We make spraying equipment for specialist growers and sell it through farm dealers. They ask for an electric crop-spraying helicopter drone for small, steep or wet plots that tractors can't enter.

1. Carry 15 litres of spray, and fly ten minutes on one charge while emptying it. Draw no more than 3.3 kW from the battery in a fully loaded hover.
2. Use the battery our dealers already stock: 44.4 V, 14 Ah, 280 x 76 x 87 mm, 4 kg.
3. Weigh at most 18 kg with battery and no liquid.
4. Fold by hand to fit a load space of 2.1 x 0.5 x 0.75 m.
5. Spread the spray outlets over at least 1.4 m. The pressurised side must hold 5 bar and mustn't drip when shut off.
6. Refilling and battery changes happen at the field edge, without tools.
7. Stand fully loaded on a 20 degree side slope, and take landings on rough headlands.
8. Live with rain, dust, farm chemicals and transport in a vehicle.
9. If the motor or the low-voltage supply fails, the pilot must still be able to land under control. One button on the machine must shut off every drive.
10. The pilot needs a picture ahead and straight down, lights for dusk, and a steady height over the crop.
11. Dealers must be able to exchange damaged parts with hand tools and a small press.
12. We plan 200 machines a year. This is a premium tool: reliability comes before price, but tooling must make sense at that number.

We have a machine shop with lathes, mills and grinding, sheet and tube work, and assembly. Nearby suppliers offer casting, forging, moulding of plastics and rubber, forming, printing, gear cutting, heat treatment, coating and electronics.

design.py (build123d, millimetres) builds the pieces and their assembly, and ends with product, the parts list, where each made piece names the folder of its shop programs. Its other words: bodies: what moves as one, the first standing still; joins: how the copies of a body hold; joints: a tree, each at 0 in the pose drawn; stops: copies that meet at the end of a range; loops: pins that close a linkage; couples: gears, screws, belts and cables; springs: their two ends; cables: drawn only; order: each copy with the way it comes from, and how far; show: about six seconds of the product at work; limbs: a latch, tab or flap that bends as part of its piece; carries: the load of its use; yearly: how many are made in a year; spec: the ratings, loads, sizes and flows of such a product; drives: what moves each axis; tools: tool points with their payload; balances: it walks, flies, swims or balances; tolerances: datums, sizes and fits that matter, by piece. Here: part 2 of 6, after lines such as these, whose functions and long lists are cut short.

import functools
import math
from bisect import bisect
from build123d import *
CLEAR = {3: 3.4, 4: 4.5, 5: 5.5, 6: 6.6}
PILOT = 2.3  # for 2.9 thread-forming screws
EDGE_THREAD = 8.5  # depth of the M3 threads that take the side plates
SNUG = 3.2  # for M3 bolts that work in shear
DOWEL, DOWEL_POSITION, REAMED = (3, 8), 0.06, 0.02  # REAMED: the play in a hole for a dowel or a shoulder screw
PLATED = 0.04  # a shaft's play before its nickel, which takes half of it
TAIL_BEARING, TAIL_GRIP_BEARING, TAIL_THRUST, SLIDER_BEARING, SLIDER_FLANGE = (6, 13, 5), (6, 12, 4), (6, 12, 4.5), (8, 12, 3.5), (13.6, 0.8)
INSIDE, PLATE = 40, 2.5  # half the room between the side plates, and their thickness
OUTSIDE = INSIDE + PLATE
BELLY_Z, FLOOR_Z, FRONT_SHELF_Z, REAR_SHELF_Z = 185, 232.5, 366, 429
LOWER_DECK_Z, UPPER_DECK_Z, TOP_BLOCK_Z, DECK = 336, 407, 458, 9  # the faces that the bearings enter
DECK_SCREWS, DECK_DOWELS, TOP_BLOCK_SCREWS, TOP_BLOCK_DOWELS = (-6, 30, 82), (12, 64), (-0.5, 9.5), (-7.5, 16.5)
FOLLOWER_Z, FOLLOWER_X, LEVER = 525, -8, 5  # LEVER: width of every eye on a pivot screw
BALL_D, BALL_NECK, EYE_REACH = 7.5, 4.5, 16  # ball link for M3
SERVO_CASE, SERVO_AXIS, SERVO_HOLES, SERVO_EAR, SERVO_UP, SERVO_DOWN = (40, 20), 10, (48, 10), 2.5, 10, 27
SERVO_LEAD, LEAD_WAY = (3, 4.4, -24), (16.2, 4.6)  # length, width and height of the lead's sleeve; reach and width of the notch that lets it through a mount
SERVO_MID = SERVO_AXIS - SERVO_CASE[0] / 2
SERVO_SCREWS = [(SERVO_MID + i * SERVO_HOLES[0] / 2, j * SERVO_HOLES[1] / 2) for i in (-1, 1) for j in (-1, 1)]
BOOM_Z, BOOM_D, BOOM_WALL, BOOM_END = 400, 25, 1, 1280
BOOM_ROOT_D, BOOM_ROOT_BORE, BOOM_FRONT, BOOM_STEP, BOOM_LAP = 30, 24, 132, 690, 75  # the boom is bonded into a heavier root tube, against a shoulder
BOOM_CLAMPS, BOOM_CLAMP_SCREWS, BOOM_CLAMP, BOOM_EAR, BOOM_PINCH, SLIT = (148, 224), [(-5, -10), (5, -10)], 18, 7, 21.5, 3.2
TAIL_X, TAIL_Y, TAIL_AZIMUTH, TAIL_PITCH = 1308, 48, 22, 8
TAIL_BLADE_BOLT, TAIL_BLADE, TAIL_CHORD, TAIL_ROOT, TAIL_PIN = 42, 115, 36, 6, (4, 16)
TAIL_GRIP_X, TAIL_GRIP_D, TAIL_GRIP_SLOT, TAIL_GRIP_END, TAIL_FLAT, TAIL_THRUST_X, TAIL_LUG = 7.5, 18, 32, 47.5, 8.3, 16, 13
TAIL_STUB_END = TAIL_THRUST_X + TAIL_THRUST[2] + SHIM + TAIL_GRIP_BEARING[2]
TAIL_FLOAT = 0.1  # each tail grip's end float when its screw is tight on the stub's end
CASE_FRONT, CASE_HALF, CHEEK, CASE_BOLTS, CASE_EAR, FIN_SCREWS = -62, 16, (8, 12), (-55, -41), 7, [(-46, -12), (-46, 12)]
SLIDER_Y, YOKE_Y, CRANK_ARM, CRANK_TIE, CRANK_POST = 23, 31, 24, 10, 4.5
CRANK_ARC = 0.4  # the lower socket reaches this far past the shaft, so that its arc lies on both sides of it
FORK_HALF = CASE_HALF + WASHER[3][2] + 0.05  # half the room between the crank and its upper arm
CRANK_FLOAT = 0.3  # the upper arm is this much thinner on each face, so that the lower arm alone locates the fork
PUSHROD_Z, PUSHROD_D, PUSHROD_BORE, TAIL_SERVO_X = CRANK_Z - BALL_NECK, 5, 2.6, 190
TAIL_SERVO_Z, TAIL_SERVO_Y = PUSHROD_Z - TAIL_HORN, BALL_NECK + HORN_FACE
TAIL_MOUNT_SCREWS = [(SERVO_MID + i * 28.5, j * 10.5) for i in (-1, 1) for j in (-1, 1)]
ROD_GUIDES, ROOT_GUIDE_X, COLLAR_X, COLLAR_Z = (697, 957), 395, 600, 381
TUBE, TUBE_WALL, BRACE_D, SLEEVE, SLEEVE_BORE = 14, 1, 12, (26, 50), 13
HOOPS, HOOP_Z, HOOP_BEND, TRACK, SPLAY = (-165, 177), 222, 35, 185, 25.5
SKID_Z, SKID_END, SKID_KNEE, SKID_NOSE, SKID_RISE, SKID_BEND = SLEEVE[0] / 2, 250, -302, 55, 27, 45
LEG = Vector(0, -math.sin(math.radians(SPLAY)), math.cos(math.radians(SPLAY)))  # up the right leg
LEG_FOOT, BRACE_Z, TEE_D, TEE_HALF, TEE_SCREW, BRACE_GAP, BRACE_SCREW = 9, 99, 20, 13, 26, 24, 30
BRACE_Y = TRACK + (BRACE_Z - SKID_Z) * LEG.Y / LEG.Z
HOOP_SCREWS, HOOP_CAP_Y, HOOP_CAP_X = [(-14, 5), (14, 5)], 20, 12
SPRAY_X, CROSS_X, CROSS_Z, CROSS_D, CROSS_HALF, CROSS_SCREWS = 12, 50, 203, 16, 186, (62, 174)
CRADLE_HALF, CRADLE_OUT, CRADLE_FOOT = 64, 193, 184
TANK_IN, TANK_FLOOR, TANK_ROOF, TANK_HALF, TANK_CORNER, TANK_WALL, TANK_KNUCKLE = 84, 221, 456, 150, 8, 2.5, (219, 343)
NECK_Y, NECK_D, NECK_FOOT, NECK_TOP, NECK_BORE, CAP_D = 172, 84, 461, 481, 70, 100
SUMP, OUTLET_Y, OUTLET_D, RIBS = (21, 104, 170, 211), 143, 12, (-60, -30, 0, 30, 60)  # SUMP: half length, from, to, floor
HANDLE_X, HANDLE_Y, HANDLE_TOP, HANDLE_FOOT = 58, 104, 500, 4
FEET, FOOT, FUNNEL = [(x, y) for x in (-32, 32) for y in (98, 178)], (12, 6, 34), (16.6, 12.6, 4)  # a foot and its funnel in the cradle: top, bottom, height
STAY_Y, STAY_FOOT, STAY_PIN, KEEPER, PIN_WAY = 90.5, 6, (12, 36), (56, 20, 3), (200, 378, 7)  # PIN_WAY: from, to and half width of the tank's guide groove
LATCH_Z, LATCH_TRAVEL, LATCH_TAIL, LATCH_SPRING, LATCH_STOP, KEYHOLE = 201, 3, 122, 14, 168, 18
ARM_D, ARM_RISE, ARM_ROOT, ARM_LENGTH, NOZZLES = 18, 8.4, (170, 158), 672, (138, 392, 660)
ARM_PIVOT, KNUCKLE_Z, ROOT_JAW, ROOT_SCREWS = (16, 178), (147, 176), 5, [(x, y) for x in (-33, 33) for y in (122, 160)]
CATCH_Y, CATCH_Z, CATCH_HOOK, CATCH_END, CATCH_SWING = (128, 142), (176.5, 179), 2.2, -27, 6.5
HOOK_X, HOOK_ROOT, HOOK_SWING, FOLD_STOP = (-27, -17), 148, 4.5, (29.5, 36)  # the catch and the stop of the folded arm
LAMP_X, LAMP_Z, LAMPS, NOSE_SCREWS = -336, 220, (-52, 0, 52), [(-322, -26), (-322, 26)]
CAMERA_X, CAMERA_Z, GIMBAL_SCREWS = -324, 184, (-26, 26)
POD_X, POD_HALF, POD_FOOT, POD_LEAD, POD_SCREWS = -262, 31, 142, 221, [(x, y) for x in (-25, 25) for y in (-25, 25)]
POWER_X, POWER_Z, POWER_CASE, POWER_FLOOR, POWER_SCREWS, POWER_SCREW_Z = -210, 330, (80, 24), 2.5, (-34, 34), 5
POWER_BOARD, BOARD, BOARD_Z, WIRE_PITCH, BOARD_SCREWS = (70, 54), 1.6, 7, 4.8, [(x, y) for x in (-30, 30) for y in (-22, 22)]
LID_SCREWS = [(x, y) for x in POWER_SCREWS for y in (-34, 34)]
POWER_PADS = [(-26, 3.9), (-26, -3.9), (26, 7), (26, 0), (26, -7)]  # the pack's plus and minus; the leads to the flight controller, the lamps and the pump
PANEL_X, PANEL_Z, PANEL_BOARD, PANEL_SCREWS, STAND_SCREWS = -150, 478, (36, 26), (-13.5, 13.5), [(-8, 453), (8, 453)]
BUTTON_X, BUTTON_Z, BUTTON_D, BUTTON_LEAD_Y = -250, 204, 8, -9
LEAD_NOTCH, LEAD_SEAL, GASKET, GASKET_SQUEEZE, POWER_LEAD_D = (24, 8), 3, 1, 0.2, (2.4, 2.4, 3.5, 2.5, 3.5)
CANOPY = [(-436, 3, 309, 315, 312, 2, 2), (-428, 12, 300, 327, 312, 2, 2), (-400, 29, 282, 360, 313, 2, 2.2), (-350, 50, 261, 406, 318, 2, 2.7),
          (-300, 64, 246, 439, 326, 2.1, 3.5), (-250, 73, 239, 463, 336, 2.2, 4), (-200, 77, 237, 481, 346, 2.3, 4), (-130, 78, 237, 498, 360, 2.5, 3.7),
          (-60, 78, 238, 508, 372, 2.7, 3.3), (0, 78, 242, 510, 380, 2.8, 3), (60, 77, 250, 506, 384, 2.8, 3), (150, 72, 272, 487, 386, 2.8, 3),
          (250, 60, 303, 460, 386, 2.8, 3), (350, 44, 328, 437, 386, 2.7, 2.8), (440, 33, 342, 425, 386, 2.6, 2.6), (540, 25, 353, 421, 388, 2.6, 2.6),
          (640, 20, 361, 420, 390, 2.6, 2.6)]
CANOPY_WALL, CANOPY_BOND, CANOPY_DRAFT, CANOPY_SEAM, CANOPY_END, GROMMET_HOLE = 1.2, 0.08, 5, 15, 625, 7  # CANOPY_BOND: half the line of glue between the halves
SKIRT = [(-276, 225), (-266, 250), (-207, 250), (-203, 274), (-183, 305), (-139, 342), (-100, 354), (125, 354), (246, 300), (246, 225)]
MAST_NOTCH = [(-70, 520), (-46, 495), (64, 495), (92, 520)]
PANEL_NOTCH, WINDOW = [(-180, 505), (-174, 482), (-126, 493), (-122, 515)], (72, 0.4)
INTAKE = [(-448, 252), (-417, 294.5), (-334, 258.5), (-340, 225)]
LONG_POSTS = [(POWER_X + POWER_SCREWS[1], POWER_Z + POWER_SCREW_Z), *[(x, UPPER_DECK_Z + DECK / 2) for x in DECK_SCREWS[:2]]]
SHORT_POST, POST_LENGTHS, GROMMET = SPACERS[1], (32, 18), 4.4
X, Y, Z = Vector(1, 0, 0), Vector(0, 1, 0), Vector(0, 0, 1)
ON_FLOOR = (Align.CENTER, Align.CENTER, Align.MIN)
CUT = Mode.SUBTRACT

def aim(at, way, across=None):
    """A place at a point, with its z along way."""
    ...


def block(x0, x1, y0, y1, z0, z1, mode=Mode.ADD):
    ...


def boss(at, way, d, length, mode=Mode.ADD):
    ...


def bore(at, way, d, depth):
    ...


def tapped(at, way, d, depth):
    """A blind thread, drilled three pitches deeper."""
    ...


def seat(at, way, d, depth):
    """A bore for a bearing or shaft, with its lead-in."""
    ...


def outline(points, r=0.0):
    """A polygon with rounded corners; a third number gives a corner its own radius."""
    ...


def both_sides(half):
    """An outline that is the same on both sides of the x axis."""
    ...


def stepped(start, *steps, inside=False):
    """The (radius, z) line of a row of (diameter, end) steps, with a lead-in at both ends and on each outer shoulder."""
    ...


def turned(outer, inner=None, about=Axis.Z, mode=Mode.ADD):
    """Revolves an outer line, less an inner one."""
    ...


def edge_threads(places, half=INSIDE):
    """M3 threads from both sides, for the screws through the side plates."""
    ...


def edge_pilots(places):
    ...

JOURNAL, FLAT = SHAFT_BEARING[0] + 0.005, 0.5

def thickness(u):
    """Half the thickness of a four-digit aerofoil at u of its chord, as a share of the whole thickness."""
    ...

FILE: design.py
def make_boom_clamp():
    ring = BOOM_ROOT_D / 2 + 3.5
    with BuildPart() as clamp:
        with BuildSketch(Plane.YZ):
            add(outline([(-INSIDE, -14), (INSIDE, -14), (INSIDE, -6), (-INSIDE, -6)], 1))
            Circle(ring)
            with Locations((0, BOOM_PINCH - 4)):
                RectangleRounded(2 * BOOM_EAR, 16, 1)
            fillet([v for v in vertices() if abs(Vector(v.X, v.Y).length - ring) < 0.01 and abs(v.Y) > 1], 2.6)
        extrude(amount=BOOM_CLAMP / 2, both=True)
        for side in (1, -1):
            seat((side * BOOM_CLAMP / 2, 0, 0), -side * X, BOOM_ROOT_D + 0.04, BOOM_CLAMP / 2)
        block(-BOOM_CLAMP, BOOM_CLAMP, -SLIT / 2, SLIT / 2, 0, 30, CUT)
        bore((0, -BOOM_EAR, BOOM_PINCH), Y, CLEAR[3], 2 * BOOM_EAR)
        edge_threads(BOOM_CLAMP_SCREWS)
    return clamp.part


def rod_guide(tube, wall):
    """Clamped on a tube of the boom, with the pushrod's eye below."""
    drop = PUSHROD_Z - BOOM_Z
    with BuildPart() as guide:
        with BuildSketch(Plane.YZ):
            Circle(tube / 2 + wall)
            with Locations((0, drop / 2)):
                SlotCenterToCenter(-drop, 13, rotation=90)
            Circle(tube / 2 + 0.02, mode=CUT)
            with Locations((0, drop)):
                Circle(4.2, mode=CUT)
            Rectangle(1.2, -drop, align=(Align.CENTER, Align.MAX), mode=CUT)
        extrude(amount=5, both=True)
        for side in (1, -1):
            seat((side * 5, 0, 0), -side * X, tube + 0.04, 1)
        bore((0, 0, -18.5), -Y, CLEAR[3], 8)
        bore((0, 0, -18.5), Y, PILOT, 8)
    return guide.part


def make_rod_guide():
    return rod_guide(BOOM_D, 2.5)


def make_root_guide():
    """Keeps the pushrod from bowing between tail servo and collar; its thinner ring leaves room for the screw's head"""
    return rod_guide(BOOM_ROOT_D, 1.9)


COLLAR_HALF = 18.7


def make_fairing_collar():
    drop = PUSHROD_Z - BOOM_Z
    with BuildPart() as collar:
        with BuildSketch(Plane.YZ):
            Circle(BOOM_ROOT_D / 2 + 2)
            add(outline([(-COLLAR_HALF, -12), (-COLLAR_HALF, -23), (-5, drop - 6), (5, drop - 6), (COLLAR_HALF, -23), (COLLAR_HALF, -12)], 1))
            Circle(BOOM_ROOT_D / 2 + 0.1, mode=CUT)
            with Locations((0, drop)):
                Circle(4.2, mode=CUT)
        extrude(amount=5, both=True)
        bore((0, -COLLAR_HALF, COLLAR_Z - BOOM_Z), Y, PILOT, 2 * COLLAR_HALF)
    return collar.part


def make_tail_servo_mount():
    """In the servo's own frame"""
    depth = INSIDE - TAIL_SERVO_Y
    with BuildPart() as mount:
        with BuildSketch():
            with Locations((SERVO_MID, 0)):
                RectangleRounded(65, 29, 3)
                Rectangle(SERVO_CASE[0] + 0.8, SERVO_CASE[1] + 0.8, mode=CUT)
            Rectangle(2 * LEAD_WAY[0], LEAD_WAY[1], mode=CUT)
        extrude(amount=-depth)
        for x, y in SERVO_SCREWS:
            bore((x, y, 0), -Z, PILOT, 12)
        for x, y in TAIL_MOUNT_SCREWS:
            bore((x, y, -depth), Z, PILOT, 12)
    return mount.part


CASE_PINCH = CASE_HALF + 4


def make_tail_case():
    """Origin on the tail shaft. It is clamped on the boom, and the belt comes through its throat."""
    boom_end, throat = BOOM_END - TAIL_X, -16
    with BuildPart() as case:
        extrude(Plane.XZ * outline([(CASE_FRONT, -CASE_HALF, 1), (CASE_HALF, -CASE_HALF, 15), (CASE_HALF, CASE_HALF, 15), (-30, CASE_HALF, 7.2), (-36, CASE_PINCH + 4, 2),
                                    (CASE_FRONT, CASE_PINCH + 4, 2)]), CASE_HALF, both=True)
        for side in (1, -1):
            block(throat + 4, CASE_HALF, side * CHEEK[1], side * CASE_HALF, -20, 20, CUT)
            block(CASE_FRONT, -20, side * CASE_EAR, side * CASE_HALF, CASE_HALF, 30, CUT)
        block(-CRANK_ARM - CRANK_POST, CRANK_POST - CRANK_ARM, CASE_HALF, SLIDER_Y + CRANK_POST, -CASE_HALF, CASE_HALF)  # the crank's post
        extrude(outline([(throat, -CHEEK[0]), (30, -CHEEK[0]), (30, CHEEK[0]), (throat, CHEEK[0])], 5.2), 30, both=True, mode=CUT)
        seat((CASE_FRONT, 0, 0), X, BOOM_D, boom_end - CASE_FRONT)
        bore((boom_end, 0, 0), X, BOOM_D - 1.5, throat + 2 - boom_end)
        bore((0, -CASE_HALF, 0), Y, TAIL_BEARING[1], 2 * CASE_HALF)
        with BuildSketch():
            with Locations((CASE_FRONT, 0)):
                SlotOverall(2 * (boom_end - CASE_FRONT), SLIT)
        extrude(amount=30, mode=CUT)
        for x in CASE_BOLTS:
            bore((x, -CASE_EAR, CASE_PINCH), Y, CLEAR[3], 2 * CASE_EAR)
        for side in (1, -1):
            tapped((-CRANK_ARM, SLIDER_Y, side * CASE_HALF), -side * Z, 3, 6.3)
        for x, z in FIN_SCREWS:
            tapped((x, -CASE_HALF, z), Y, 3, 6.3)
    return case.part


def make_tail_fin():
    """x aft and y upward from the tail shaft."""
    with BuildPart() as fin:
        with BuildSketch():
            add(outline([(-52, 25, 3), (-78, 28, 3), (-76, 40, 3), (6, 46, 3), (6, 34, 3), (-38, 20), (-38, -18), (-8, -26), (22, -132, 4), (-4, -132, 4), (-58, -72), (-80, -26, 5), (-52, -17, 4)], 8))
            for window in ([(-64, -33), (-50, -62), (-10, -62), (-18, -34)], [(-42, -74), (6, -122), (-6, -74)]):
                add(outline(window, 3), mode=CUT)
            with Locations(*FIN_SCREWS):
                Circle(CLEAR[3] / 2, mode=CUT)
        extrude(amount=PLATE)
    return fin.part


TAIL_SHAFT = stepped(-CHEEK[1] - 1, (TAIL_BEARING[0] - PLATED, TAIL_Y + 7))


def make_tail_shaft():
    with BuildPart() as shaft:
        turned(TAIL_SHAFT)
        for z in (0, TAIL_Y):
            block(TAIL_BEARING[0] / 2 - FLAT, 4, -3, 3, z - 2.6, z + 2.6, CUT)
    return shaft.part


TAIL_STUB, STUB_THREAD = TAIL_GRIP_BEARING[0] - PLATED, (4, 8.5)
TAIL_HUB = stepped(-TAIL_STUB_END, (TAIL_STUB, TAIL_FLOAT - TAIL_GRIP_X), (7.6, 1 - TAIL_GRIP_X), (14, TAIL_GRIP_X - 1), (7.6, TAIL_GRIP_X - TAIL_FLOAT), (TAIL_STUB, TAIL_STUB_END))


def make_tail_hub():
    with BuildPart() as hub:
        turned(TAIL_HUB, about=Axis.X)
        bore((0, 0, -10), Z, TAIL_BEARING[0] + REAMED, 20)
        bore((0, 0, 0), Y, 4, 10)  # M4
        for side in (1, -1):
            tapped((side * TAIL_HUB[-1][1], 0, 0), -side * X, *STUB_THREAD)
    return hub.part


TAIL_GRIP = ([(TAIL_LUG + 3.5, TAIL_GRIP_X), (TAIL_LUG + 3.5, TAIL_GRIP_X + LEVER), (TAIL_GRIP_D / 2, TAIL_GRIP_X + LEVER), (TAIL_GRIP_D / 2, TAIL_GRIP_END - 1), (TAIL_GRIP_D / 2 - 1, TAIL_GRIP_END)],
             stepped(TAIL_GRIP_X, (TAIL_GRIP_BEARING[1], TAIL_GRIP_X + TAIL_GRIP_BEARING[2]), (9.6, TAIL_GRIP_X + TAIL_GRIP_BEARING[2] + 0.5), (6.8, TAIL_THRUST_X),
                     (TAIL_GRIP_BEARING[1], TAIL_GRIP_END), inside=True))


def make_tail_grip():
    with BuildPart() as grip:
        turned([(TAIL_GRIP_D / 2, TAIL_GRIP_X), *TAIL_GRIP[0][3:]], TAIL_GRIP[1], about=Axis.X)
        with BuildSketch(Plane.YZ.offset(TAIL_GRIP_X)):
            Polygon((-3.9, 8.1), (-TAIL_LUG - 1.4, 2.98), (-TAIL_LUG - 1.4, -2.98), (-3.9, -8.1), align=None)
            with Locations((-TAIL_LUG, 0)):
                Circle(3.3)
                Circle(1.5, mode=CUT)  # M3
            Circle(TAIL_GRIP_D / 2 - 1, mode=CUT)
        extrude(amount=LEVER, dir=X)
        block(TAIL_GRIP_SLOT, TAIL_GRIP_END, -10, 10, -TAIL_ROOT / 2 - 0.05, TAIL_ROOT / 2 + 0.05, CUT)
        for side in (1, -1):
            block(TAIL_BLADE_BOLT - 6, TAIL_GRIP_END, -10, 10, side * TAIL_FLAT, side * 10, CUT)
        bore((TAIL_BLADE_BOLT, 0, -10), Z, TAIL_PIN[0] + REAMED, 20)
    return grip.part


def tail_section(x, chord, thick, nose):
    steps = [(1 - math.cos(math.pi * k / 10)) / 2 for k in range(11)]
    back = [Vector(x, u * chord - nose, thickness(u) * (thick - 0.3) + 0.45 * u) for u in steps]
    belly = [Vector(p.X, p.Y, -p.Z) for p in back]
    return Wire([Edge.make_spline(back[::-1]), Edge.make_spline(belly), Edge.make_line(belly[-1], back[-1])])


def make_tail_blade():
    """A moulded carbon blade, bought in matched pairs. Origin in the bolt hole."""
    with BuildPart() as blade:
        add(Solid.make_loft([tail_section(5, 13, 4.6, 6), tail_section(26, TAIL_CHORD, 4, 11), tail_section(TAIL_BLADE - 22, TAIL_CHORD, 3.2, 11),
                             tail_section(TAIL_BLADE, TAIL_CHORD - 14, 2.2, 3)], ruled=True))
        with BuildSketch():
            with Locations((3, 0)):
                SlotCenterToCenter(6, 17)
        extrude(amount=TAIL_ROOT / 2, both=True)
        bore((0, 0, -5), Z, TAIL_PIN[0] + 0.03, 10)
    return blade.part


# The slider's sleeve and ring have their origin on the shaft, between its two bearings, the yoke has it level with its pins, and all have z toward the tail case
YOKE_Z, YOKE_BORE = SLIDER_Y - YOKE_Y, SLIDER_BEARING[0] - 0.03
SLIDER_END = SLIDER_BEARING[2] + 1.2
SLIDER = (stepped(YOKE_Z - 3, (SLIDER_BEARING[0] + 0.005, SLIDER_BEARING[2]), (9.6, SLIDER_END)), [(3.01, YOKE_Z - 3), (3.01, SLIDER_END)])
LINK_X = TAIL_GRIP_X - 0.05 - LEVER / 2


def make_slider_sleeve():
    with BuildPart() as sleeve:
        turned(*SLIDER)
    return sleeve.part


def make_pitch_yoke():
    face = LINK_X - LEVER / 2 - 0.05
    with BuildPart() as yoke:
        with BuildSketch(Plane.XY.offset(-3)):
            Circle(6.5)
            for side in (1, -1):
                add(outline([(side * face, 0), (side * face, -side * (TAIL_LUG + 3)), (side * (face - 6), -side * (TAIL_LUG + 3)), (side * (face - 6), 0)], 0.5))
        extrude(amount=6)
        boss((0, 0, 3), Z, 9.6, -YOKE_Z - 3 - SLIDER_BEARING[2])
        bore((0, 0, -3), Z, YOKE_BORE, 10)
        for side in (1, -1):
            bore((-10, side * TAIL_LUG, 0), X, 3, 20)  # M3
    return yoke.part


TAIL_LUG_AT = Vector(LINK_X, -TAIL_LUG, 0).rotate(Axis.X, -TAIL_PITCH)
YOKE_PIN_AT = Vector(LINK_X, -TAIL_LUG, TAIL_Y - YOKE_Y)


def make_tail_link():
    length = (YOKE_PIN_AT - TAIL_LUG_AT).length
    with BuildPart() as link:
        with BuildSketch():
            SlotCenterToCenter(length, 7)
            with Locations((length / 2, 0), (-length / 2, 0)):
                Circle(4.03 / 2, mode=CUT)
        extrude(amount=LEVER / 2, both=True)
    return link.part


RING_FOOT, RING_HALF, STUD_BALL, CRANK_WAIST, SOCKET_SLOT = 13, SLIDER_BEARING[2] - SLIDER_FLANGE[1], 5, 3.2, 1.4


def make_pitch_ring():
    """Stands still between the flanges of the slider's bearings; a ball on each end of x goes into the crank's fork"""
    with BuildPart() as ring:
        extrude(outline(both_sides([(-RING_FOOT, 3, 0.5), (0, 10, 8), (RING_FOOT, 3, 0.5)])), RING_HALF, both=True)
        for side in (1, -1):
            seat((0, 0, side * RING_HALF), -side * Z, SLIDER_BEARING[1], RING_HALF)
            bore((0, 0, 0), side * X, 3, RING_FOOT)  # M3
    return ring.part


def crank_arm(lever=0):
    """The outline of an arm of the fork, with the holes for its pivot and for the tie's screw."""
    with BuildSketch() as arm:
        with Locations(((CRANK_ARM - CRANK_TIE) / 2, 0)):
            SlotCenterToCenter(CRANK_ARM + CRANK_TIE, 2 * CRANK_WAIST)
        with Locations((CRANK_ARM + CRANK_ARC / 2, 0)):
            SlotCenterToCenter(SOCKET_SLOT, 8.4)
        Circle(4.5)
        if lever:
            with Locations((0, -lever / 2)):
                SlotCenterToCenter(lever, 7, rotation=90)
        fillet([v for v in vertices() if abs(abs(v.Y) - CRANK_WAIST) < 0.01 and 1 - CRANK_TIE < v.X < CRANK_ARM], 3.2)
        Circle(4.03 / 2, mode=CUT)
        with Locations((-CRANK_TIE, 0)):
            Circle(SNUG / 2, mode=CUT)
    return arm.sketch


def make_bell_crank():
    """With its upper arm it is a fork, which pushes the slider on both sides of the shaft so that it can't cock."""
    with BuildPart() as crank:
        extrude(crank_arm(SLIDER_Y), LEVER)
        bore((CRANK_ARM + CRANK_ARC, 0, 0), Z, STUD_BALL + 0.1, LEVER)
        bore((0, -SLIDER_Y, 0), Z, 3, LEVER)  # M3
    return crank.part


def make_crank_upper_arm():
    """Its socket is a slot, since the lower ball turns the ring a little"""
    with BuildPart() as arm:
        extrude(crank_arm(), LEVER - 2 * CRANK_FLOAT)
        with BuildSketch():
            with Locations((CRANK_ARM + CRANK_ARC / 2, 0)):
                SlotCenterToCenter(SOCKET_SLOT, STUD_BALL + 0.1)
        extrude(amount=LEVER, mode=CUT)
    return arm.part


TIE_HALF = FORK_HALF + CRANK_FLOAT / 2
TIE = stepped(-TIE_HALF, (6, TIE_HALF))


def make_crank_tie():
    with BuildPart() as tie:
        turned(TIE)
        for side in (1, -1):
            tapped((0, 0, side * TIE_HALF), -side * Z, 3, EDGE_THREAD)
    return tie.part


PUSHROD = TAIL_X - CRANK_ARM - TAIL_SERVO_X - 2 * EYE_REACH


def make_pushrod():
    with BuildPart() as rod:
        boss((0, 0, 0), X, PUSHROD_D, PUSHROD)
        bore((0, 0, 0), X, PUSHROD_BORE, PUSHROD)
        for x, way in ((0, X), (PUSHROD, -X)):
            bore((x, 0, 0), way, 3, 9)  # M3
    return rod.part


# Landing gear

def bent_tube(corners, radius):
    with BuildPart() as tube:
        with BuildLine() as path:
            FilletPolyline(*corners, radius=radius)
        with BuildSketch(Plane(corners[0], z_dir=corners[1] - corners[0])):
            Circle(TUBE / 2)
            Circle(TUBE / 2 - TUBE_WALL, mode=CUT)
        sweep(path=path.wire())
    return tube.part


def on_leg(up, side=1):
    """The point of a leg that lies so far up from the skid's centre."""
    p = Vector(0, TRACK, SKID_Z) + LEG * up
    return Vector(0, side * p.Y, p.Z)


LEG_LENGTH, BRACE_UP = (HOOP_Z - SKID_Z) / LEG.Z, (BRACE_Z - SKID_Z) / LEG.Z
OFF_LEG = [Vector(0, side * LEG.Z, -LEG.Y) for side in (1, -1)]  # outward, square to the right and the left leg
HOOP_HOLES = [hole for side, way in zip((1, -1), OFF_LEG) for hole in ((on_leg(TEE_SCREW, side), way), (on_leg(BRACE_UP, side), X * side))]
SKID_PATH = [Vector(SKID_END, 0, 0), Vector(SKID_KNEE, 0, 0), Vector(SKID_KNEE, 0, 0) + (-X * SKID_NOSE).rotate(Axis.Y, SKID_RISE)]
BRACE_HALF = BRACE_Y - BRACE_GAP


def make_leg_hoop():
    with BuildPart() as hoop:
        add(bent_tube([on_leg(LEG_FOOT, -1), on_leg(LEG_LENGTH, -1), on_leg(LEG_LENGTH), on_leg(LEG_FOOT)], HOOP_BEND))
        for at, way in HOOP_HOLES:
            bore(at - way * TUBE, way, CLEAR[3], 2 * TUBE)
    return hoop.part


def make_skid():
    with BuildPart() as skid:
        add(bent_tube(SKID_PATH, SKID_BEND))
        for x in HOOPS:
            for way in OFF_LEG:  # one skid serves both sides
                bore(X * x - way * TUBE, way, CLEAR[3], 2 * TUBE)
    return skid.part


def make_leg_brace():
    with BuildPart() as brace:
        boss((0, -BRACE_HALF, 0), Y, BRACE_D, 2 * BRACE_HALF)
        bore((0, -BRACE_HALF, 0), Y, BRACE_D - 2 * TUBE_WALL, 2 * BRACE_HALF)
        for side in (1, -1):
            bore((-BRACE_D, side * (BRACE_Y - BRACE_SCREW), 0), X, CLEAR[3], 2 * BRACE_D)
    return brace.part


# The tees have z up the leg
TEE_BORE, TEE_TOP, BRACE_TEE, BRACE_FLOOR, BRACE_MOUTH = TUBE + 0.2, 44, (-16, 20), 10.8, BRACE_GAP + 12
BRACE_WAY = -Y.rotate(Axis.X, -SPLAY)


def make_skid_tee():
    with BuildPart() as tee:
        boss((-TEE_HALF, 0, 0), X, TEE_D, 2 * TEE_HALF)
        turned([(TEE_D / 2 - 0.2, 0), (TEE_D / 2 - 0.2, TEE_TOP - 8), (TUBE / 2 + 1.2, TEE_TOP)])
        bore((-TEE_HALF, 0, 0), X, TEE_BORE, 2 * TEE_HALF)
        bore((0, 0, LEG_FOOT), Z, TEE_BORE, TEE_TOP)
        for z in (0, TEE_SCREW):
            bore((0, -TEE_D, z), Y, SNUG, 2 * TEE_D)
    return tee.part


def make_brace_tee():
    """Its slanted socket would need a slanted side core, so it is sintered"""
    with BuildPart() as tee:
        boss((0, 0, BRACE_TEE[0]), Z, TEE_D, BRACE_TEE[1] - BRACE_TEE[0])
        boss((0, 0, 0), BRACE_WAY, BRACE_D + 6, BRACE_MOUTH)
        bore((0, 0, BRACE_TEE[0]), Z, TEE_BORE, BRACE_TEE[1] - BRACE_TEE[0])
        bore(BRACE_WAY * (BRACE_FLOOR), BRACE_WAY, BRACE_D + 0.2, BRACE_MOUTH)
        for at in ((0, 0, 0), BRACE_WAY * BRACE_SCREW):
            bore(Vector(at) - X * TEE_D, X, SNUG, 2 * TEE_D)
    return tee.part


def make_skid_sleeve():
    with BuildPart() as sleeve:
        Cylinder(SLEEVE[0] / 2, SLEEVE[1])
        Cylinder(SLEEVE_BORE / 2, SLEEVE[1], mode=CUT)
    return sleeve.part


def make_hoop_block():
    with BuildPart() as saddle:
        block(-19, 19, -INSIDE, INSIDE, 0.4, FLOOR_Z - HOOP_Z)
        bore((0, -INSIDE, 0), Y, TUBE + 0.04, 2 * INSIDE)
        edge_pilots(HOOP_SCREWS)
        with Locations(*[(i * HOOP_CAP_X, j * HOOP_CAP_Y, 20) for i in (1, -1) for j in (1, -1)]):
            Hole(PILOT / 2, 20)
    return saddle.part


def make_hoop_cap():
    with BuildPart() as cap:
        with BuildSketch(Plane.XZ):
            Circle(TUBE / 2 + 3)
            RectangleRounded(2 * HOOP_CAP_X + 8, 9, 1)
            Circle(TUBE / 2 + 0.02, mode=CUT)
        extrude(amount=7, both=True)
        block(-20, 20, -10, 10, -0.4, 20, CUT)
        for side in (1, -1):
            bore((side * HOOP_CAP_X, 0, -4.5), Z, 3.2, 5)
            bore((side * HOOP_CAP_X, 0, -4.5), -Z, 6.2, 8)
    return cap.part


# Spray gear. Its pieces are drawn for the right side, with x = 0 in the middle of the tank

def make_cross_tube():
    with BuildPart() as tube:
        boss((0, -CROSS_HALF, 0), Y, CROSS_D, 2 * CROSS_HALF)
        bore((0, -CROSS_HALF, 0), Y, CROSS_D - 3, 2 * CROSS_HALF)
        for y in CROSS_SCREWS:
            for side in (1, -1):
                bore((0, side * y, -CROSS_D), Z, CLEAR[3], 2 * CROSS_D)
    return tube.part


SOCKET, SOCKET_LUG = (12, CRADLE_FOOT, LATCH_Z - 0.2), (17, 4, 8)  # half length, foot and top of the valve socket; reach, half width and height of its lugs
BUTTON, LATCH_HALF, LATCH_PEG = (41, 191, 208), 13, 4
CRADLE_WALL, CRADLE_DRAFT, CRADLE_RIB, CRADLE_PADS, WELL_FLOOR = 2.5, 3, 2.2, (139, 172), SUMP[3] - 3
CRADLE_CUPS, CUP_FLOOR = [(x, y) for x in (-CROSS_X, CROSS_X) for y in CROSS_SCREWS], CROSS_Z + CROSS_D / 2 + CRADLE_WALL


def drafted(x0, x1, y0, y1, z0, z1, draft, r=0.0, mode=Mode.ADD):
    """A block that narrows from z0 to z1."""
    extrude(Pos(0, 0, z0) * outline([(x0, y0), (x1, y0), (x1, y1), (x0, y1)], r), abs(z1 - z0), dir=(0, 0, z1 - z0), taper=draft, mode=mode)


def cradle_body(wall=0.0):
    """The cradle as a solid with its well for the tank's sump, or the room under its deck."""
    half, low, high, _ = SUMP
    with BuildPart() as body:
        drafted(wall - CRADLE_HALF, CRADLE_HALF - wall, OUTSIDE + wall, CRADLE_OUT - wall, CRADLE_FOOT, TANK_FLOOR - wall, CRADLE_DRAFT, 9 - wall)
        fillet(body.edges().group_by(Axis.Z)[-1], 3.5 - wall)
        drafted(-half - 0.8 - wall, half + 0.8 + wall, low - 0.8 - wall, high + 0.8 + wall, TANK_FLOOR, WELL_FLOOR - wall, 1, TANK_CORNER + wall, CUT)
        with Locations(*[(x, y, CUP_FLOOR - 1.4 * wall) for x, y in CRADLE_CUPS]):
            Cone(3.5 + wall, 4.1 + wall, 12, align=ON_FLOOR, mode=CUT)
        with Locations(*[(x, y, TANK_FLOOR - FUNNEL[2]) for x, y in FEET]):  # the tank's feet find these before its valve goes in
            Cone(FUNNEL[1] / 2 + wall, FUNNEL[0] / 2 + wall, FUNNEL[2], align=ON_FLOOR, mode=CUT)
        for x, y in () if wall else ROOT_SCREWS:  # cores out the screws' bosses
            with Locations((x, y, WELL_FLOOR - CRADLE_WALL)):
                Cone(1.4, 1.6, TANK_FLOOR - WELL_FLOOR + CRADLE_WALL, align=ON_FLOOR, mode=CUT)
        for y in () if wall else CRADLE_PADS:
            drafted(-CRADLE_HALF - 0.8, CRADLE_HALF + 0.8, y - 11, y + 11, CRADLE_FOOT, WELL_FLOOR - 0.5, CRADLE_DRAFT)
    return body.part


def make_tank_cradle():
    """A ribbed shell that straddles the cross tubes; latch and valve socket go in from below."""
    spring_seat, guide, roof = LATCH_TAIL - LATCH_SPRING, LATCH_HALF + 0.2, WELL_FLOOR - CRADLE_WALL
    with BuildPart() as cradle:
        add(cradle_body())
        with BuildPart(mode=CUT):
            add(cradle_body(CRADLE_WALL))
            for y in (78, spring_seat - CRADLE_RIB + 0.15):  # ribs
                drafted(-70, 70, y, y + CRADLE_RIB, TANK_FLOOR, CRADLE_FOOT, 0.5, mode=CUT)
            for x in (guide, -guide - CRADLE_RIB):
                drafted(x, x + CRADLE_RIB, spring_seat - 1, 200, TANK_FLOOR, CRADLE_FOOT, 0.5, mode=CUT)
            for x, y in ROOT_SCREWS:
                drafted(*sorted(math.copysign(end, x) for end in (guide + 1, 70)), y - CRADLE_RIB / 2, y + CRADLE_RIB / 2, TANK_FLOOR, CRADLE_FOOT, 0.5, mode=CUT)
                with Locations((x, y, CRADLE_FOOT)):
                    Cone(3.1, 3.45, TANK_FLOOR - CRADLE_FOOT, align=ON_FLOOR, mode=CUT)
            bore((0, LATCH_STOP, roof), -Z, LATCH_PEG, 3)
        with BuildSketch(Plane.XZ.offset(-CROSS_HALF)):
            with Locations((-CROSS_X, CROSS_Z), (CROSS_X, CROSS_Z)):
                Circle(r := CROSS_D / 2 + 0.03)
                Polygon((-r, 0), (-r - 0.7, -20), (r + 0.7, -20), (r, 0), align=None)
        extrude(amount=CROSS_HALF, mode=CUT)
        drafted(-6.5, 6.5, 38, 90, CRADLE_FOOT, 209, CRADLE_DRAFT, mode=CUT)  # the hose's way
        drafted(-6.5, 6.5, 100, 112, CRADLE_FOOT, 196, CRADLE_DRAFT, mode=CUT)
        drafted(-guide - 0.31, guide + 0.31, CRADLE_OUT - 7, 200, CRADLE_FOOT, LATCH_Z + 4.3, 0.5, mode=CUT)  # the latch's way
        drafted(-20, 20, OUTLET_Y - SOCKET_LUG[1] - 0.3, OUTLET_Y + SOCKET_LUG[1] + 0.3, CRADLE_FOOT, CRADLE_FOOT + SOCKET_LUG[2] + 0.1, 1, mode=CUT)
        drafted(-20, 20, ARM_PIVOT[1] - 5, ARM_PIVOT[1] + 5, CRADLE_FOOT, CRADLE_FOOT + 4, CRADLE_DRAFT, mode=CUT)  # room for the arm's bolt
        bore((0, OUTLET_Y, roof), Z, 17, CRADLE_WALL)
        for x, y in CRADLE_CUPS:
            bore((x, y, CROSS_Z), Z, SNUG, 12)
        for x, y in ROOT_SCREWS:
            with Locations((x, y, CRADLE_FOOT)):
                Cone(PILOT / 2 + 0.08, PILOT / 2 - 0.08, 18, align=ON_FLOOR, mode=CUT)
    return cradle.part


def make_tank_latch():
    """Its spring holds the edge of the keyhole in the groove of the tank's valve."""
    with BuildPart() as latch:
        block(-LATCH_HALF, LATCH_HALF, LATCH_TAIL, CRADLE_OUT + LATCH_TRAVEL + 1, LATCH_Z, LATCH_Z + 4)
        extrude(Plane.XZ.offset(-CRADLE_OUT - LATCH_TRAVEL - 0.3) * outline([(-BUTTON[0], BUTTON[1]), (BUTTON[0], BUTTON[1]), (BUTTON[0], BUTTON[2]), (-BUTTON[0], BUTTON[2])], 3), -5)
        boss((0, LATCH_TAIL, LATCH_Z + 2), -Y, 3.4, 8)  # carries the spring
        bore((0, OUTLET_Y + LATCH_TRAVEL, LATCH_Z), Z, KEYHOLE, 4)
        with Locations((0, OUTLET_Y + LATCH_TRAVEL, LATCH_Z + 1.5)):
            Cone(KEYHOLE / 2, KEYHOLE / 2 + 2.5, 2.5, align=ON_FLOOR, mode=CUT)  # the valve pushes it aside on the way in
        with BuildSketch(Plane.XY.offset(LATCH_Z)):
            with Locations((0, LATCH_STOP + LATCH_TRAVEL / 2)):
                SlotOverall(LATCH_TRAVEL + LATCH_PEG + 0.04, LATCH_PEG + 0.5, rotation=90)
        extrude(amount=4, mode=CUT)
    return latch.part


def make_latch_spring():
    with BuildPart() as spring:
        Cylinder(2.5, LATCH_SPRING, align=ON_FLOOR)
        bore((0, 0, 0), Z, 3.8, LATCH_SPRING)
    return spring.part


# Each facet of the tank is a point and the way it faces
TANK_FACETS = [((0, TANK_IN, 0), (0, -1, 0)), ((0, 0, TANK_FLOOR), (0, 0, -1)), ((0, 0, TANK_ROOF), (0, 0, 1)),
               ((0, *TANK_KNUCKLE), (0, 1, -0.2)), ((0, *TANK_KNUCKLE), (0, 1, 0.13)), ((0, 209, 420), (0, 1, 0.45)),
               *[f for s in (1, -1) for f in (((s * TANK_HALF, 0, 0), (s, 0, 0)), ((s * 93, 0, TANK_FLOOR), (s, 0, -1.05)),
                                              ((s * 85, 0, TANK_ROOF), (s * 0.3, 0, 1)), ((s * 84, *TANK_KNUCKLE), (s * 0.3, 1, 0.13)))]]


@functools.cache
def tank_body(wall=0.0):
    """The shut tank as moulded, or the room inside its wall."""
    half, low, high, floor = SUMP
    lean = Vector(0, 1, -0.2).normalized()
    with BuildPart() as body:
        with Locations((0, 150, 340)):
            Box(400, 200, 300)
        for at, way in TANK_FACETS:
            split(bisect_by=Plane(Vector(at) - Vector(way).normalized() * TANK_CORNER, z_dir=way), keep=Keep.BOTTOM)
        offset(amount=TANK_CORNER - wall, kind=Kind.ARC)
        with BuildPart() as neck:
            boss((0, NECK_Y, 380 + wall), Z, NECK_D + 4 - 2 * wall, NECK_FOOT - 380 - 2 * wall)
            fillet(neck.edges().sort_by(Axis.Z)[-1], 4 - wall)
            fillet(neck.edges().sort_by(Axis.Z)[0], 36 - wall)
        with BuildPart() as sump:
            block(wall - half, half - wall, low + wall, high - wall, floor + wall, TANK_FLOOR + 20)
            fillet(sump.edges(), TANK_CORNER - wall)
        fillet(max(body.faces().filter_by_position(Axis.Z, TANK_FLOOR + wall - 0.01, TANK_FLOOR + wall + 0.01), key=lambda f: f.area).inner_wires().edges(), 0.8 + wall)
        with BuildPart(mode=CUT):
            for x in RIBS:  # grooves stiffen the outer face, and the inner one
                outer, inner = (Vector(x, *TANK_KNUCKLE) + lean * 7 + lean.cross(X) * 18, lean.cross(X), 82), (Vector(1.5 * x, TANK_IN - 7, 400), -Z, 120)
                for at, way, length in (outer, inner) if x else (outer,):
                    with Locations(aim(at, way, X)):
                        Cylinder(10 + wall, length, align=ON_FLOOR)
                        with Locations((0, 0, 0), (0, 0, length)):
                            Sphere(10 + wall)
        with BuildPart(mode=CUT) as recess:  # runs down over the stay and its pin
            with BuildSketch(Plane.XZ.offset(-STAY_Y - STAY_PIN[0] / 2 - 0.5 - wall)):
                with Locations((0, (PIN_WAY[0] + PIN_WAY[1]) / 2)):
                    SlotCenterToCenter(PIN_WAY[1] - PIN_WAY[0], 2 * (PIN_WAY[2] + wall), rotation=90)
            extrude(amount=20, taper=-CRADLE_DRAFT)
            fillet(recess.faces().sort_by(Axis.Y)[-1].edges(), STAY_PIN[0] / 2 + wall)
        inside = [face for face in body.faces() if face.bounding_box().size.X < 2 * (PIN_WAY[2] + wall + 1) and abs(face.center().X) < 12 and face.center().Y < STAY_Y + 10]
        fillet([edge for face in inside for edge in face.edges() if sum(edge in other.edges() for other in inside) == 1], 6 - wall)
    return body.part


def make_tank():
    """7.5 litres. Blow-moulded with its neck in greater numbers; here it is rotationally moulded and the neck is welded on"""
    with BuildPart() as tank:
        add(tank_body())
        add(tank_body(TANK_WALL), mode=CUT)
        bore((0, NECK_Y, NECK_FOOT), -Z, NECK_BORE, 6)
        bore((0, OUTLET_Y, SUMP[3]), Z, OUTLET_D, 6)
        for side in (1, -1):
            bore((side * HANDLE_X, HANDLE_Y, TANK_ROOF), -Z, 7, 6)
    return tank.part


TANK_FOOT = [(FOOT[1] / 2 - 1, -FOOT[2]), (FOOT[1] / 2, 1 - FOOT[2]), (FOOT[0] / 2, 0)]


def make_tank_foot():
    """The tank stands on four of them with its valve off the ground, and they steer it into the cradle"""
    with BuildPart() as foot:
        turned(TANK_FOOT)
    return foot.part


def make_tank_keeper():
    """Bridges the guide groove in the tank's inner wall, and slides down over the stay's pin"""
    with BuildPart() as keeper:
        Box(*KEEPER, align=ON_FLOOR)
    return keeper.part


STAY_HALF = (DECK_SCREWS[1] - DECK_SCREWS[0]) / 2


def make_tank_stay():
    """Steadies the tank above its middle, so that the valve takes no bending"""
    foot = OUTSIDE + STAY_FOOT
    with BuildPart() as stay:
        half = [(OUTSIDE, STAY_HALF + 4, 1), (foot, STAY_HALF + 4, 1), (foot, 8, 3.2), (TANK_IN - 4, 5.5, 0), (STAY_Y + 5.5, 5.5, 5)]
        extrude(outline([(x, y, r) for y, x, r in both_sides(half)]), DECK)
        bore((0, STAY_Y, 0), Z, CLEAR[5], DECK)
        for side in (1, -1):
            bore((side * STAY_HALF, OUTSIDE, DECK / 2), Y, CLEAR[3], STAY_FOOT)
    return stay.part


PIN = [(STAY_PIN[0] / 2, 0), (STAY_PIN[0] / 2, STAY_PIN[1] - 12), (2, STAY_PIN[1])]


def make_stay_pin():
    with BuildPart() as pin:
        turned(PIN)
        tapped((0, 0, 0), Z, 5, 17)
    return pin.part


HANDLE = (77, HANDLE_TOP - TANK_ROOF, 8, 9)  # half length, height, half width, depth of the bar


def make_tank_handle():
    """An I-section, drafted both ways from its middle plane."""
    length, high, half, bar = HANDLE

    def arch(inset, foot, r):
        return outline([(inset - length, foot, 1), (length - inset, foot, 1), (length - inset, high - inset), (inset - length, high - inset)], r)

    with BuildPart() as handle:
        with BuildSketch(Plane.XZ):
            add(arch(0, 0, 9))
            add(arch(bar, HANDLE_FOOT, 3), mode=CUT)
            Rectangle(2 * HANDLE_X - 18, 3 * HANDLE_FOOT, mode=CUT)
        extrude(amount=half, both=True, taper=1)
        for side in (1, -1):
            with BuildSketch(Plane.XZ.offset(side * half)):
                add(arch(2.4, 3, 6.6))
                add(arch(bar - 2.4, 0, 5.4), mode=CUT)
            extrude(amount=side * (1.5 - half), taper=1, mode=CUT)
            bore((side * HANDLE_X, 0, 0), Z, 10.4, 1)
        for side in (1, -1):
            bore((side * HANDLE_X, 0, 0), Z, CLEAR[5], high)  # the key reaches the screw through the bar
    return handle.part


ARM = Vector(0, math.cos(math.radians(ARM_RISE)), math.sin(math.radians(ARM_RISE)))
KNUCKLE_HALF = 12
WEB_X = KNUCKLE_HALF + 0.05


def make_right_arm_root():
    """A fork under the cradle: its bolt pinches the knuckle; its web and a sprung catch hold the arm when spread, a post and a second catch when folded."""
    low, high = KNUCKLE_Z
    under, over, hook = *CATCH_Z, -KNUCKLE_HALF - 0.4
    folded = ARM_PIVOT[1] + ARM_PIVOT[0] - KNUCKLE_HALF  # the side of the folded knuckle
    with BuildPart() as root:
        extrude(Pos(0, 0, high + 0.03) * outline([(-39, 115), (39, 115), (39, 184), (30, CRADLE_OUT), (-30, CRADLE_OUT), (-39, 184)], 5), CRADLE_FOOT - high - 0.03)
        block(-LATCH_HALF, LATCH_HALF, CRADLE_OUT - 4, CRADLE_OUT - 1, CRADLE_FOOT, LATCH_Z - 0.2)  # this tongue shuts the cradle under the latch
        block(WEB_X, 28, 130, 154, low - 1, high + 1)
        extrude(Pos(0, 0, low - 0.03) * outline([(4, 130), (28, 130), (28, 164), (FOLD_STOP[1], 170, 0), (FOLD_STOP[1], ARM_PIVOT[1] + 10), (4, ARM_PIVOT[1] + 10)], 5), -ROOT_JAW)
        block(*FOLD_STOP, folded - 10, folded - 0.05, low - 1, high + 1)
        block(CATCH_END, WEB_X, CATCH_Y[0] - 1, CATCH_Y[1] + 1, high, over + 3.4, CUT)  # its roof keeps a thumb from overbending the catch
        block(CATCH_END - 2, CATCH_END + 10, CATCH_Y[0] - 1, CATCH_Y[1] + 1, high, CRADLE_FOOT, CUT)
        block(HOOK_X[0] - 1, HOOK_X[1] + 1, HOOK_ROOT, folded + 1, high, over + 3.4, CUT)
        tip = folded - 0.4
        second = outline([(HOOK_ROOT, over), (HOOK_ROOT, under), (tip - 10, under), (tip - 1.2, high - CATCH_HOOK), (tip, high - CATCH_HOOK), (tip, over)])
        extrude(Plane.YZ.offset(HOOK_X[0]) * second, HOOK_X[1] - HOOK_X[0], dir=X)
        catch = outline([(WEB_X, over), (WEB_X, under), (hook, under), (hook, high - CATCH_HOOK), (hook - 1.2, high - CATCH_HOOK), (hook - 6.6, under), (CATCH_END, under), (CATCH_END, over)])
        extrude(Plane.XZ.offset(-CATCH_Y[0]) * catch, CATCH_Y[1] - CATCH_Y[0], dir=Y)
        bore((*ARM_PIVOT, low - ROOT_JAW - 1), Z, 5.2, 50)
        with BuildSketch(Plane.XY.offset(CRADLE_FOOT)):
            with Locations(ARM_PIVOT):
                RegularPolygon(4.15, 6, major_radius=False)  # holds the nut
        extrude(amount=-4.8, mode=CUT)
        for x, y in ROOT_SCREWS:
            bore((x, y, high), Z, 3.2, 10)
            bore((x, y, high + 4), -Z, 6.4, 4)
    return root.part


def make_left_arm_root():
    with BuildPart() as root:
        add(mirror(make_right_arm_root(), Plane.XZ, mode=Mode.PRIVATE))
    return root.part


ARM_FRAME = Pos(0, *ARM_ROOT) * Rot(ARM_RISE, 0, 0)
KNUCKLE_TAIL, INLET_FLANGE = 126, 3
FITTING = (9.73, 0.907, 6, 21, 18.5)  # push-in fitting with a G1/8 thread: its diameter, pitch and length; the fitting's height, and how far the tube goes in


def make_right_arm_knuckle():
    """Holds the arm against a shoulder; fitting and hose lie dry in its channel."""
    low, high = KNUCKLE_Z
    floor = Vector(0, *ARM_ROOT) - ARM * INLET_FLANGE
    with BuildPart() as knuckle:
        half, (x, y) = KNUCKLE_HALF, ARM_PIVOT
        extrude(Pos(0, 0, low) * outline([(-half, KNUCKLE_TAIL), (half, KNUCKLE_TAIL), (half, y - 12), (x + 7, y - 6), (x + 7, y + 6), (half, y + 12), (half, 200), (-half, 200)], 3), high - low)
        bore(floor, ARM, ARM_D + 0.2, 45)
        with BuildSketch(Plane(floor, x_dir=X, z_dir=-ARM)):
            with Locations((0, -10)):
                SlotCenterToCenter(20, 16.6, rotation=90)
        extrude(amount=50, mode=CUT)
        bore((*ARM_PIVOT, low), Z, 5.2, high - low)
    return knuckle.part


def make_left_arm_knuckle():
    with BuildPart() as knuckle:
        add(mirror(make_right_arm_knuckle(), Plane.XZ, mode=Mode.PRIVATE))
    return knuckle.part


def make_spray_arm():
    with BuildPart() as arm:
        boss((0, 0, 0), Y, ARM_D, ARM_LENGTH)
        bore((0, 0, 0), Y, ARM_D - 2 * TUBE_WALL, ARM_LENGTH)
        for y in NOZZLES:
            bore((0, y, 0), -Z, 4, ARM_D)
        for y, way in ((0, Y), (ARM_LENGTH, -Y)):  # lead-ins for the O-rings
            seat((0, y, 0), way, ARM_D - 2 * TUBE_WALL, 1)
    return arm.part


SPIGOT, O_RING, RING_SEAT = ARM_D - 2 * TUBE_WALL - 0.1, (13.5, 1.5), (13.6, 2)  # RING_SEAT: diameter and width of the O-ring's groove
ARM_PLUG, ARM_INLET = stepped(-8, (SPIGOT, 0), (ARM_D, 2)), stepped(-14, (SPIGOT, 0), (ARM_D, INLET_FLANGE))
PLUG_GROOVE, INLET_GROOVE = -6.5, -12.5


def ring_groove(z):
    with BuildSketch(Plane.XY.offset(z)) as groove:
        Circle(ARM_D / 2)
        Circle(RING_SEAT[0] / 2, mode=CUT)
    extrude(groove.sketch, RING_SEAT[1], mode=CUT)


def make_arm_plug():
    with BuildPart() as plug:
        turned(ARM_PLUG)
        ring_groove(PLUG_GROOVE)
    return plug.part


def make_arm_inlet():
    """Takes the hose's fitting and seals in the arm; the knuckle's shoulder holds it in"""
    with BuildPart() as inlet:
        turned(ARM_INLET)
        ring_groove(INLET_GROOVE)
        bore((0, 0, INLET_FLANGE), -Z, FITTING[0], 8)  # G1/8
        bore((0, 0, INLET_FLANGE), -Z, 8.8, 11)
        bore((0, 0, INLET_FLANGE), -Z, 6, 20)
    return inlet.part

# Nose gear and electrics

def make_lamp_bar():
    top = FLOOR_Z - LAMP_Z
    with BuildPart() as bar:
        block(0, 26, -68, 68, -top, top)
        fillet(bar.edges().filter_by(Axis.X), 4)
        for y in LAMPS:
            bore((0, y, 0), X, 20.2, 12)
            bore((0, y, 0), X, 16, 26)
        for x, y in NOSE_SCREWS:
            bore((x - LAMP_X, y, top), -Z, 4, 8)  # for an M3 insert
        for y in GIMBAL_SCREWS:
            bore((CAMERA_X - LAMP_X + 6, y, -top), Z, PILOT, 9)
    return bar.part


def make_radar_pod():
    """Hangs under the floor, with its origin at the top."""
    drop = POD_FOOT - FLOOR_Z
    with BuildPart() as pod:
        for wall, mode in ((0, Mode.ADD), (2, CUT)):
            with BuildPart(mode=mode) as body:
                half = POD_HALF - wall
                extrude(Plane.XZ * outline([(-half, 0, 0), (-half, drop + wall), (half, drop + wall), (half, 0, 0)], half - 3), half, both=True)
                fillet([e for e in body.edges() if e.center().Z < -1 and abs(e.center().Y) > half - 0.1], 6 - wall)
        for x, y in POD_SCREWS:
            block(math.copysign(21, x), math.copysign(POD_HALF - 1.5, x), math.copysign(21, y), math.copysign(POD_HALF - 3, y), -12, 0)
            bore((x, y, 0), -Z, 4, 8)  # for an M3 insert
        bore((0, 0, POD_LEAD - FLOOR_Z), -Y, 8, POD_HALF)
        bore((BUTTON_X - POD_X, 0, BUTTON_Z - FLOOR_Z), -Y, BUTTON_D + 0.2, POD_HALF)
        bore((0, BUTTON_LEAD_Y, BUTTON_Z - FLOOR_Z), X, 6, POD_HALF)
        for side in (1, -1):
            block(-20, 20, side * 15, side * (POD_HALF - 1), drop + 16, drop + 19)  # ledges for the radar
        bore((0, 0, drop), Z, 26, 12)
    return pod.part


CASE_MOUTH = both_sides([(-37, 28.5), (-28, 28.5, 2), (-28, 37), (28, 37), (28, 28.5, 2), (37, 28.5)])


def make_power_case():
    """Braces the frame's nose, and takes the board's heat"""
    length, high = POWER_CASE
    with BuildPart() as case:
        with BuildSketch():
            RectangleRounded(length, 2 * INSIDE, 2)
        extrude(amount=high)
        extrude(Pos(0, 0, BOARD_Z) * outline(CASE_MOUTH, 3.2), high, mode=CUT)
        extrude(Pos(0, 0, POWER_FLOOR) * outline(both_sides([(-37, 17), (-25, 17, 3), (-25, 37), (25, 37), (25, 17, 3), (37, 17)]), 3.2), high, mode=CUT)
        for side in (1, -1):
            block(side * 36, side * length / 2, -LEAD_NOTCH[0] / 2, LEAD_NOTCH[0] / 2, high - LEAD_NOTCH[1], high, CUT)  # the leads' way
        edge_threads([(x, POWER_SCREW_Z) for x in POWER_SCREWS])
        for x, y in LID_SCREWS:
            tapped((x, y, high), -Z, 3, 6)
        for x, y in BOARD_SCREWS:
            bore((x, y, 0), Z, 3, BOARD_Z)  # M3
    return case.part


def make_power_lid():
    with BuildPart() as lid:
        with BuildSketch():
            RectangleRounded(POWER_CASE[0], 2 * INSIDE - 1, 2)
            with Locations(*LID_SCREWS):
                Circle(CLEAR[3] / 2, mode=CUT)
        extrude(amount=1)
    return lid.part


def make_lid_gasket():
    """The lid squeezes it by two tenths"""
    with BuildPart() as gasket:
        with BuildSketch():
            RectangleRounded(POWER_CASE[0], 2 * INSIDE - 1, 2)
            add(outline(CASE_MOUTH, 3.2), mode=CUT)
            with Locations(*LID_SCREWS):
                Circle(CLEAR[3] / 2, mode=CUT)
        extrude(amount=GASKET)
    return gasket.part


def lead_seal(leads):
    """Fills a notch of the power case, and fits each lead that goes through it."""
    with BuildPart() as seal:
        with BuildSketch():
            Rectangle(*LEAD_NOTCH)
            for (_, y), d in list(zip(POWER_PADS, POWER_LEAD_D))[leads]:
                with Locations((y, 0)):
                    Circle(d / 2, mode=CUT)
        extrude(amount=LEAD_SEAL)
    return seal.part


def make_inlet_seal():
    return lead_seal(slice(0, 2))


def make_outlet_seal():
    return lead_seal(slice(2, 5))


def circuit_board(size, holes, wires=()):
    with BuildPart() as board:
        with BuildSketch():
            RectangleRounded(*size, 3)
            with Locations(*holes):
                Circle(1.6, mode=CUT)
            for hole in wires:
                with Locations(hole):
                    Circle(0.8, mode=CUT)
        extrude(amount=BOARD)
    return board.part


def make_power_board():
    """Steps the pack down to 8 V for the servos and 12 V for pump and lamps"""
    return circuit_board(POWER_BOARD, BOARD_SCREWS, [*POWER_PADS[:2], *[(x + side * WIRE_PITCH / 2, y) for x, y in POWER_PADS[2:] for side in (1, -1)]])


def make_panel_board():
    """The status lamps under the hood's window"""
    return circuit_board(PANEL_BOARD, [(x, 0) for x in PANEL_SCREWS])


def make_panel_stand():
    low = STAND_SCREWS[0][1]
    with BuildPart() as stand:
        block(-12, 12, -INSIDE, INSIDE, low - 4, low + 4)
        block(-17, 17, -5, 5, low - 4, low + 4)
        for x in PANEL_SCREWS:
            boss((x, 0, low), Z, 7, PANEL_Z - low)
            bore((x, 0, PANEL_Z), -Z, PILOT, 12)
        block(-8, 8, 9, 25, low - 4, low + 4, CUT)
        edge_pilots(STAND_SCREWS)
    return stand.part



def canopy_row(x):
    """The canopy's sizes at x, on smooth curves through the rows."""
    k = min(max(bisect([r[0] for r in CANOPY], x) - 1, 0), len(CANOPY) - 2)
    rate = lambda i: [(b - a) / (CANOPY[i + 1][0] - CANOPY[i][0]) for a, b in zip(CANOPY[i], CANOPY[i + 1])]
    slope = lambda i: [2 * p * q / (p + q) if p * q > 0 else 0 for p, q in zip(rate(max(i - 1, 0)), rate(min(i, len(CANOPY) - 2)))]
    h = CANOPY[k + 1][0] - CANOPY[k][0]
    t = (x - CANOPY[k][0]) / h
    return [(1 + 2 * t) * (1 - t) ** 2 * a + t * (1 - t) ** 2 * h * p + t * t * (3 - 2 * t) * b + t * t * (t - 1) * h * q
            for a, b, p, q in zip(CANOPY[k], CANOPY[k + 1], slope(k), slope(k + 1))]


def canopy_point(x, turn):
    """A point of the right side's skin; turn runs from 0 on the spine to 1 on the keel."""
    _, half, low, top, mid, above, below = canopy_row(x)
    c, s = math.cos(math.pi * turn), math.sin(math.pi * turn)
    high, n = (top - mid, above) if c > 0 else (mid - low, below)
    r = (abs(c) ** n + abs(s) ** n) ** (-1 / n)
    return Vector(x, half * s * r, mid + high * c * r * (1 - math.tan(math.radians(CANOPY_DRAFT)) * s * r * half / high))


def canopy_body(stations, wall=0.0):
    """The right half of the canopy as a solid through these stations, or the room inside its wall."""
    sections = []
    for x in stations:
        points = []
        for k in range(17):
            u = min(max(k / 16, 0.002), 0.998)
            normal = (canopy_point(x + 0.5, u) - canopy_point(x - 0.5, u)).cross(canopy_point(x, u + 0.002) - canopy_point(x, u - 0.002)).normalized()
            flat = Vector(0, normal.Y if 0 < k < 16 else 0, normal.Z)
            points.append(canopy_point(x, k / 16) - flat * (wall / flat.length ** 2))
        foot = [Vector(x, -3 if wall else 0, p.Z) for p in (points[-1], points[0])]
        rim = [points[-1], *foot, points[0]] if wall else foot
        sections.append(Wire([Edge.make_spline(points, parameters=list(range(17))), *(Edge.make_line(a, b) for a, b in zip(rim, rim[1:]))]))
    return Solid.make_loft(sections)


HOOD_HOLES, FAIRING_HOLES = LONG_POSTS[:2], [LONG_POSTS[2], SHORT_POST, (COLLAR_X, COLLAR_Z)]


def canopy_openings():
    return [outline([SKIRT[0], *[(*p, r) for p, r in zip(SKIRT[1:-1], (11, 4, 30, 80, 80, 60, 60, 11))], SKIRT[-1]]),
            *[outline([n[0], (*n[1], 11), (*n[2], 11), n[3]]) for n in (MAST_NOTCH, PANEL_NOTCH, INTAKE)]]


def hood_slot():
    """The hood slides onto its rear grommets by this flared slot"""
    (x, z), half = HOOD_HOLES[1], GROMMET_HOLE / 2
    return [(x, z - half), (CANOPY_SEAM - 10, z - half), (CANOPY_SEAM + 5, z - half - 3), (CANOPY_SEAM + 5, z + half + 3), (CANOPY_SEAM - 10, z + half), (x, z + half)]
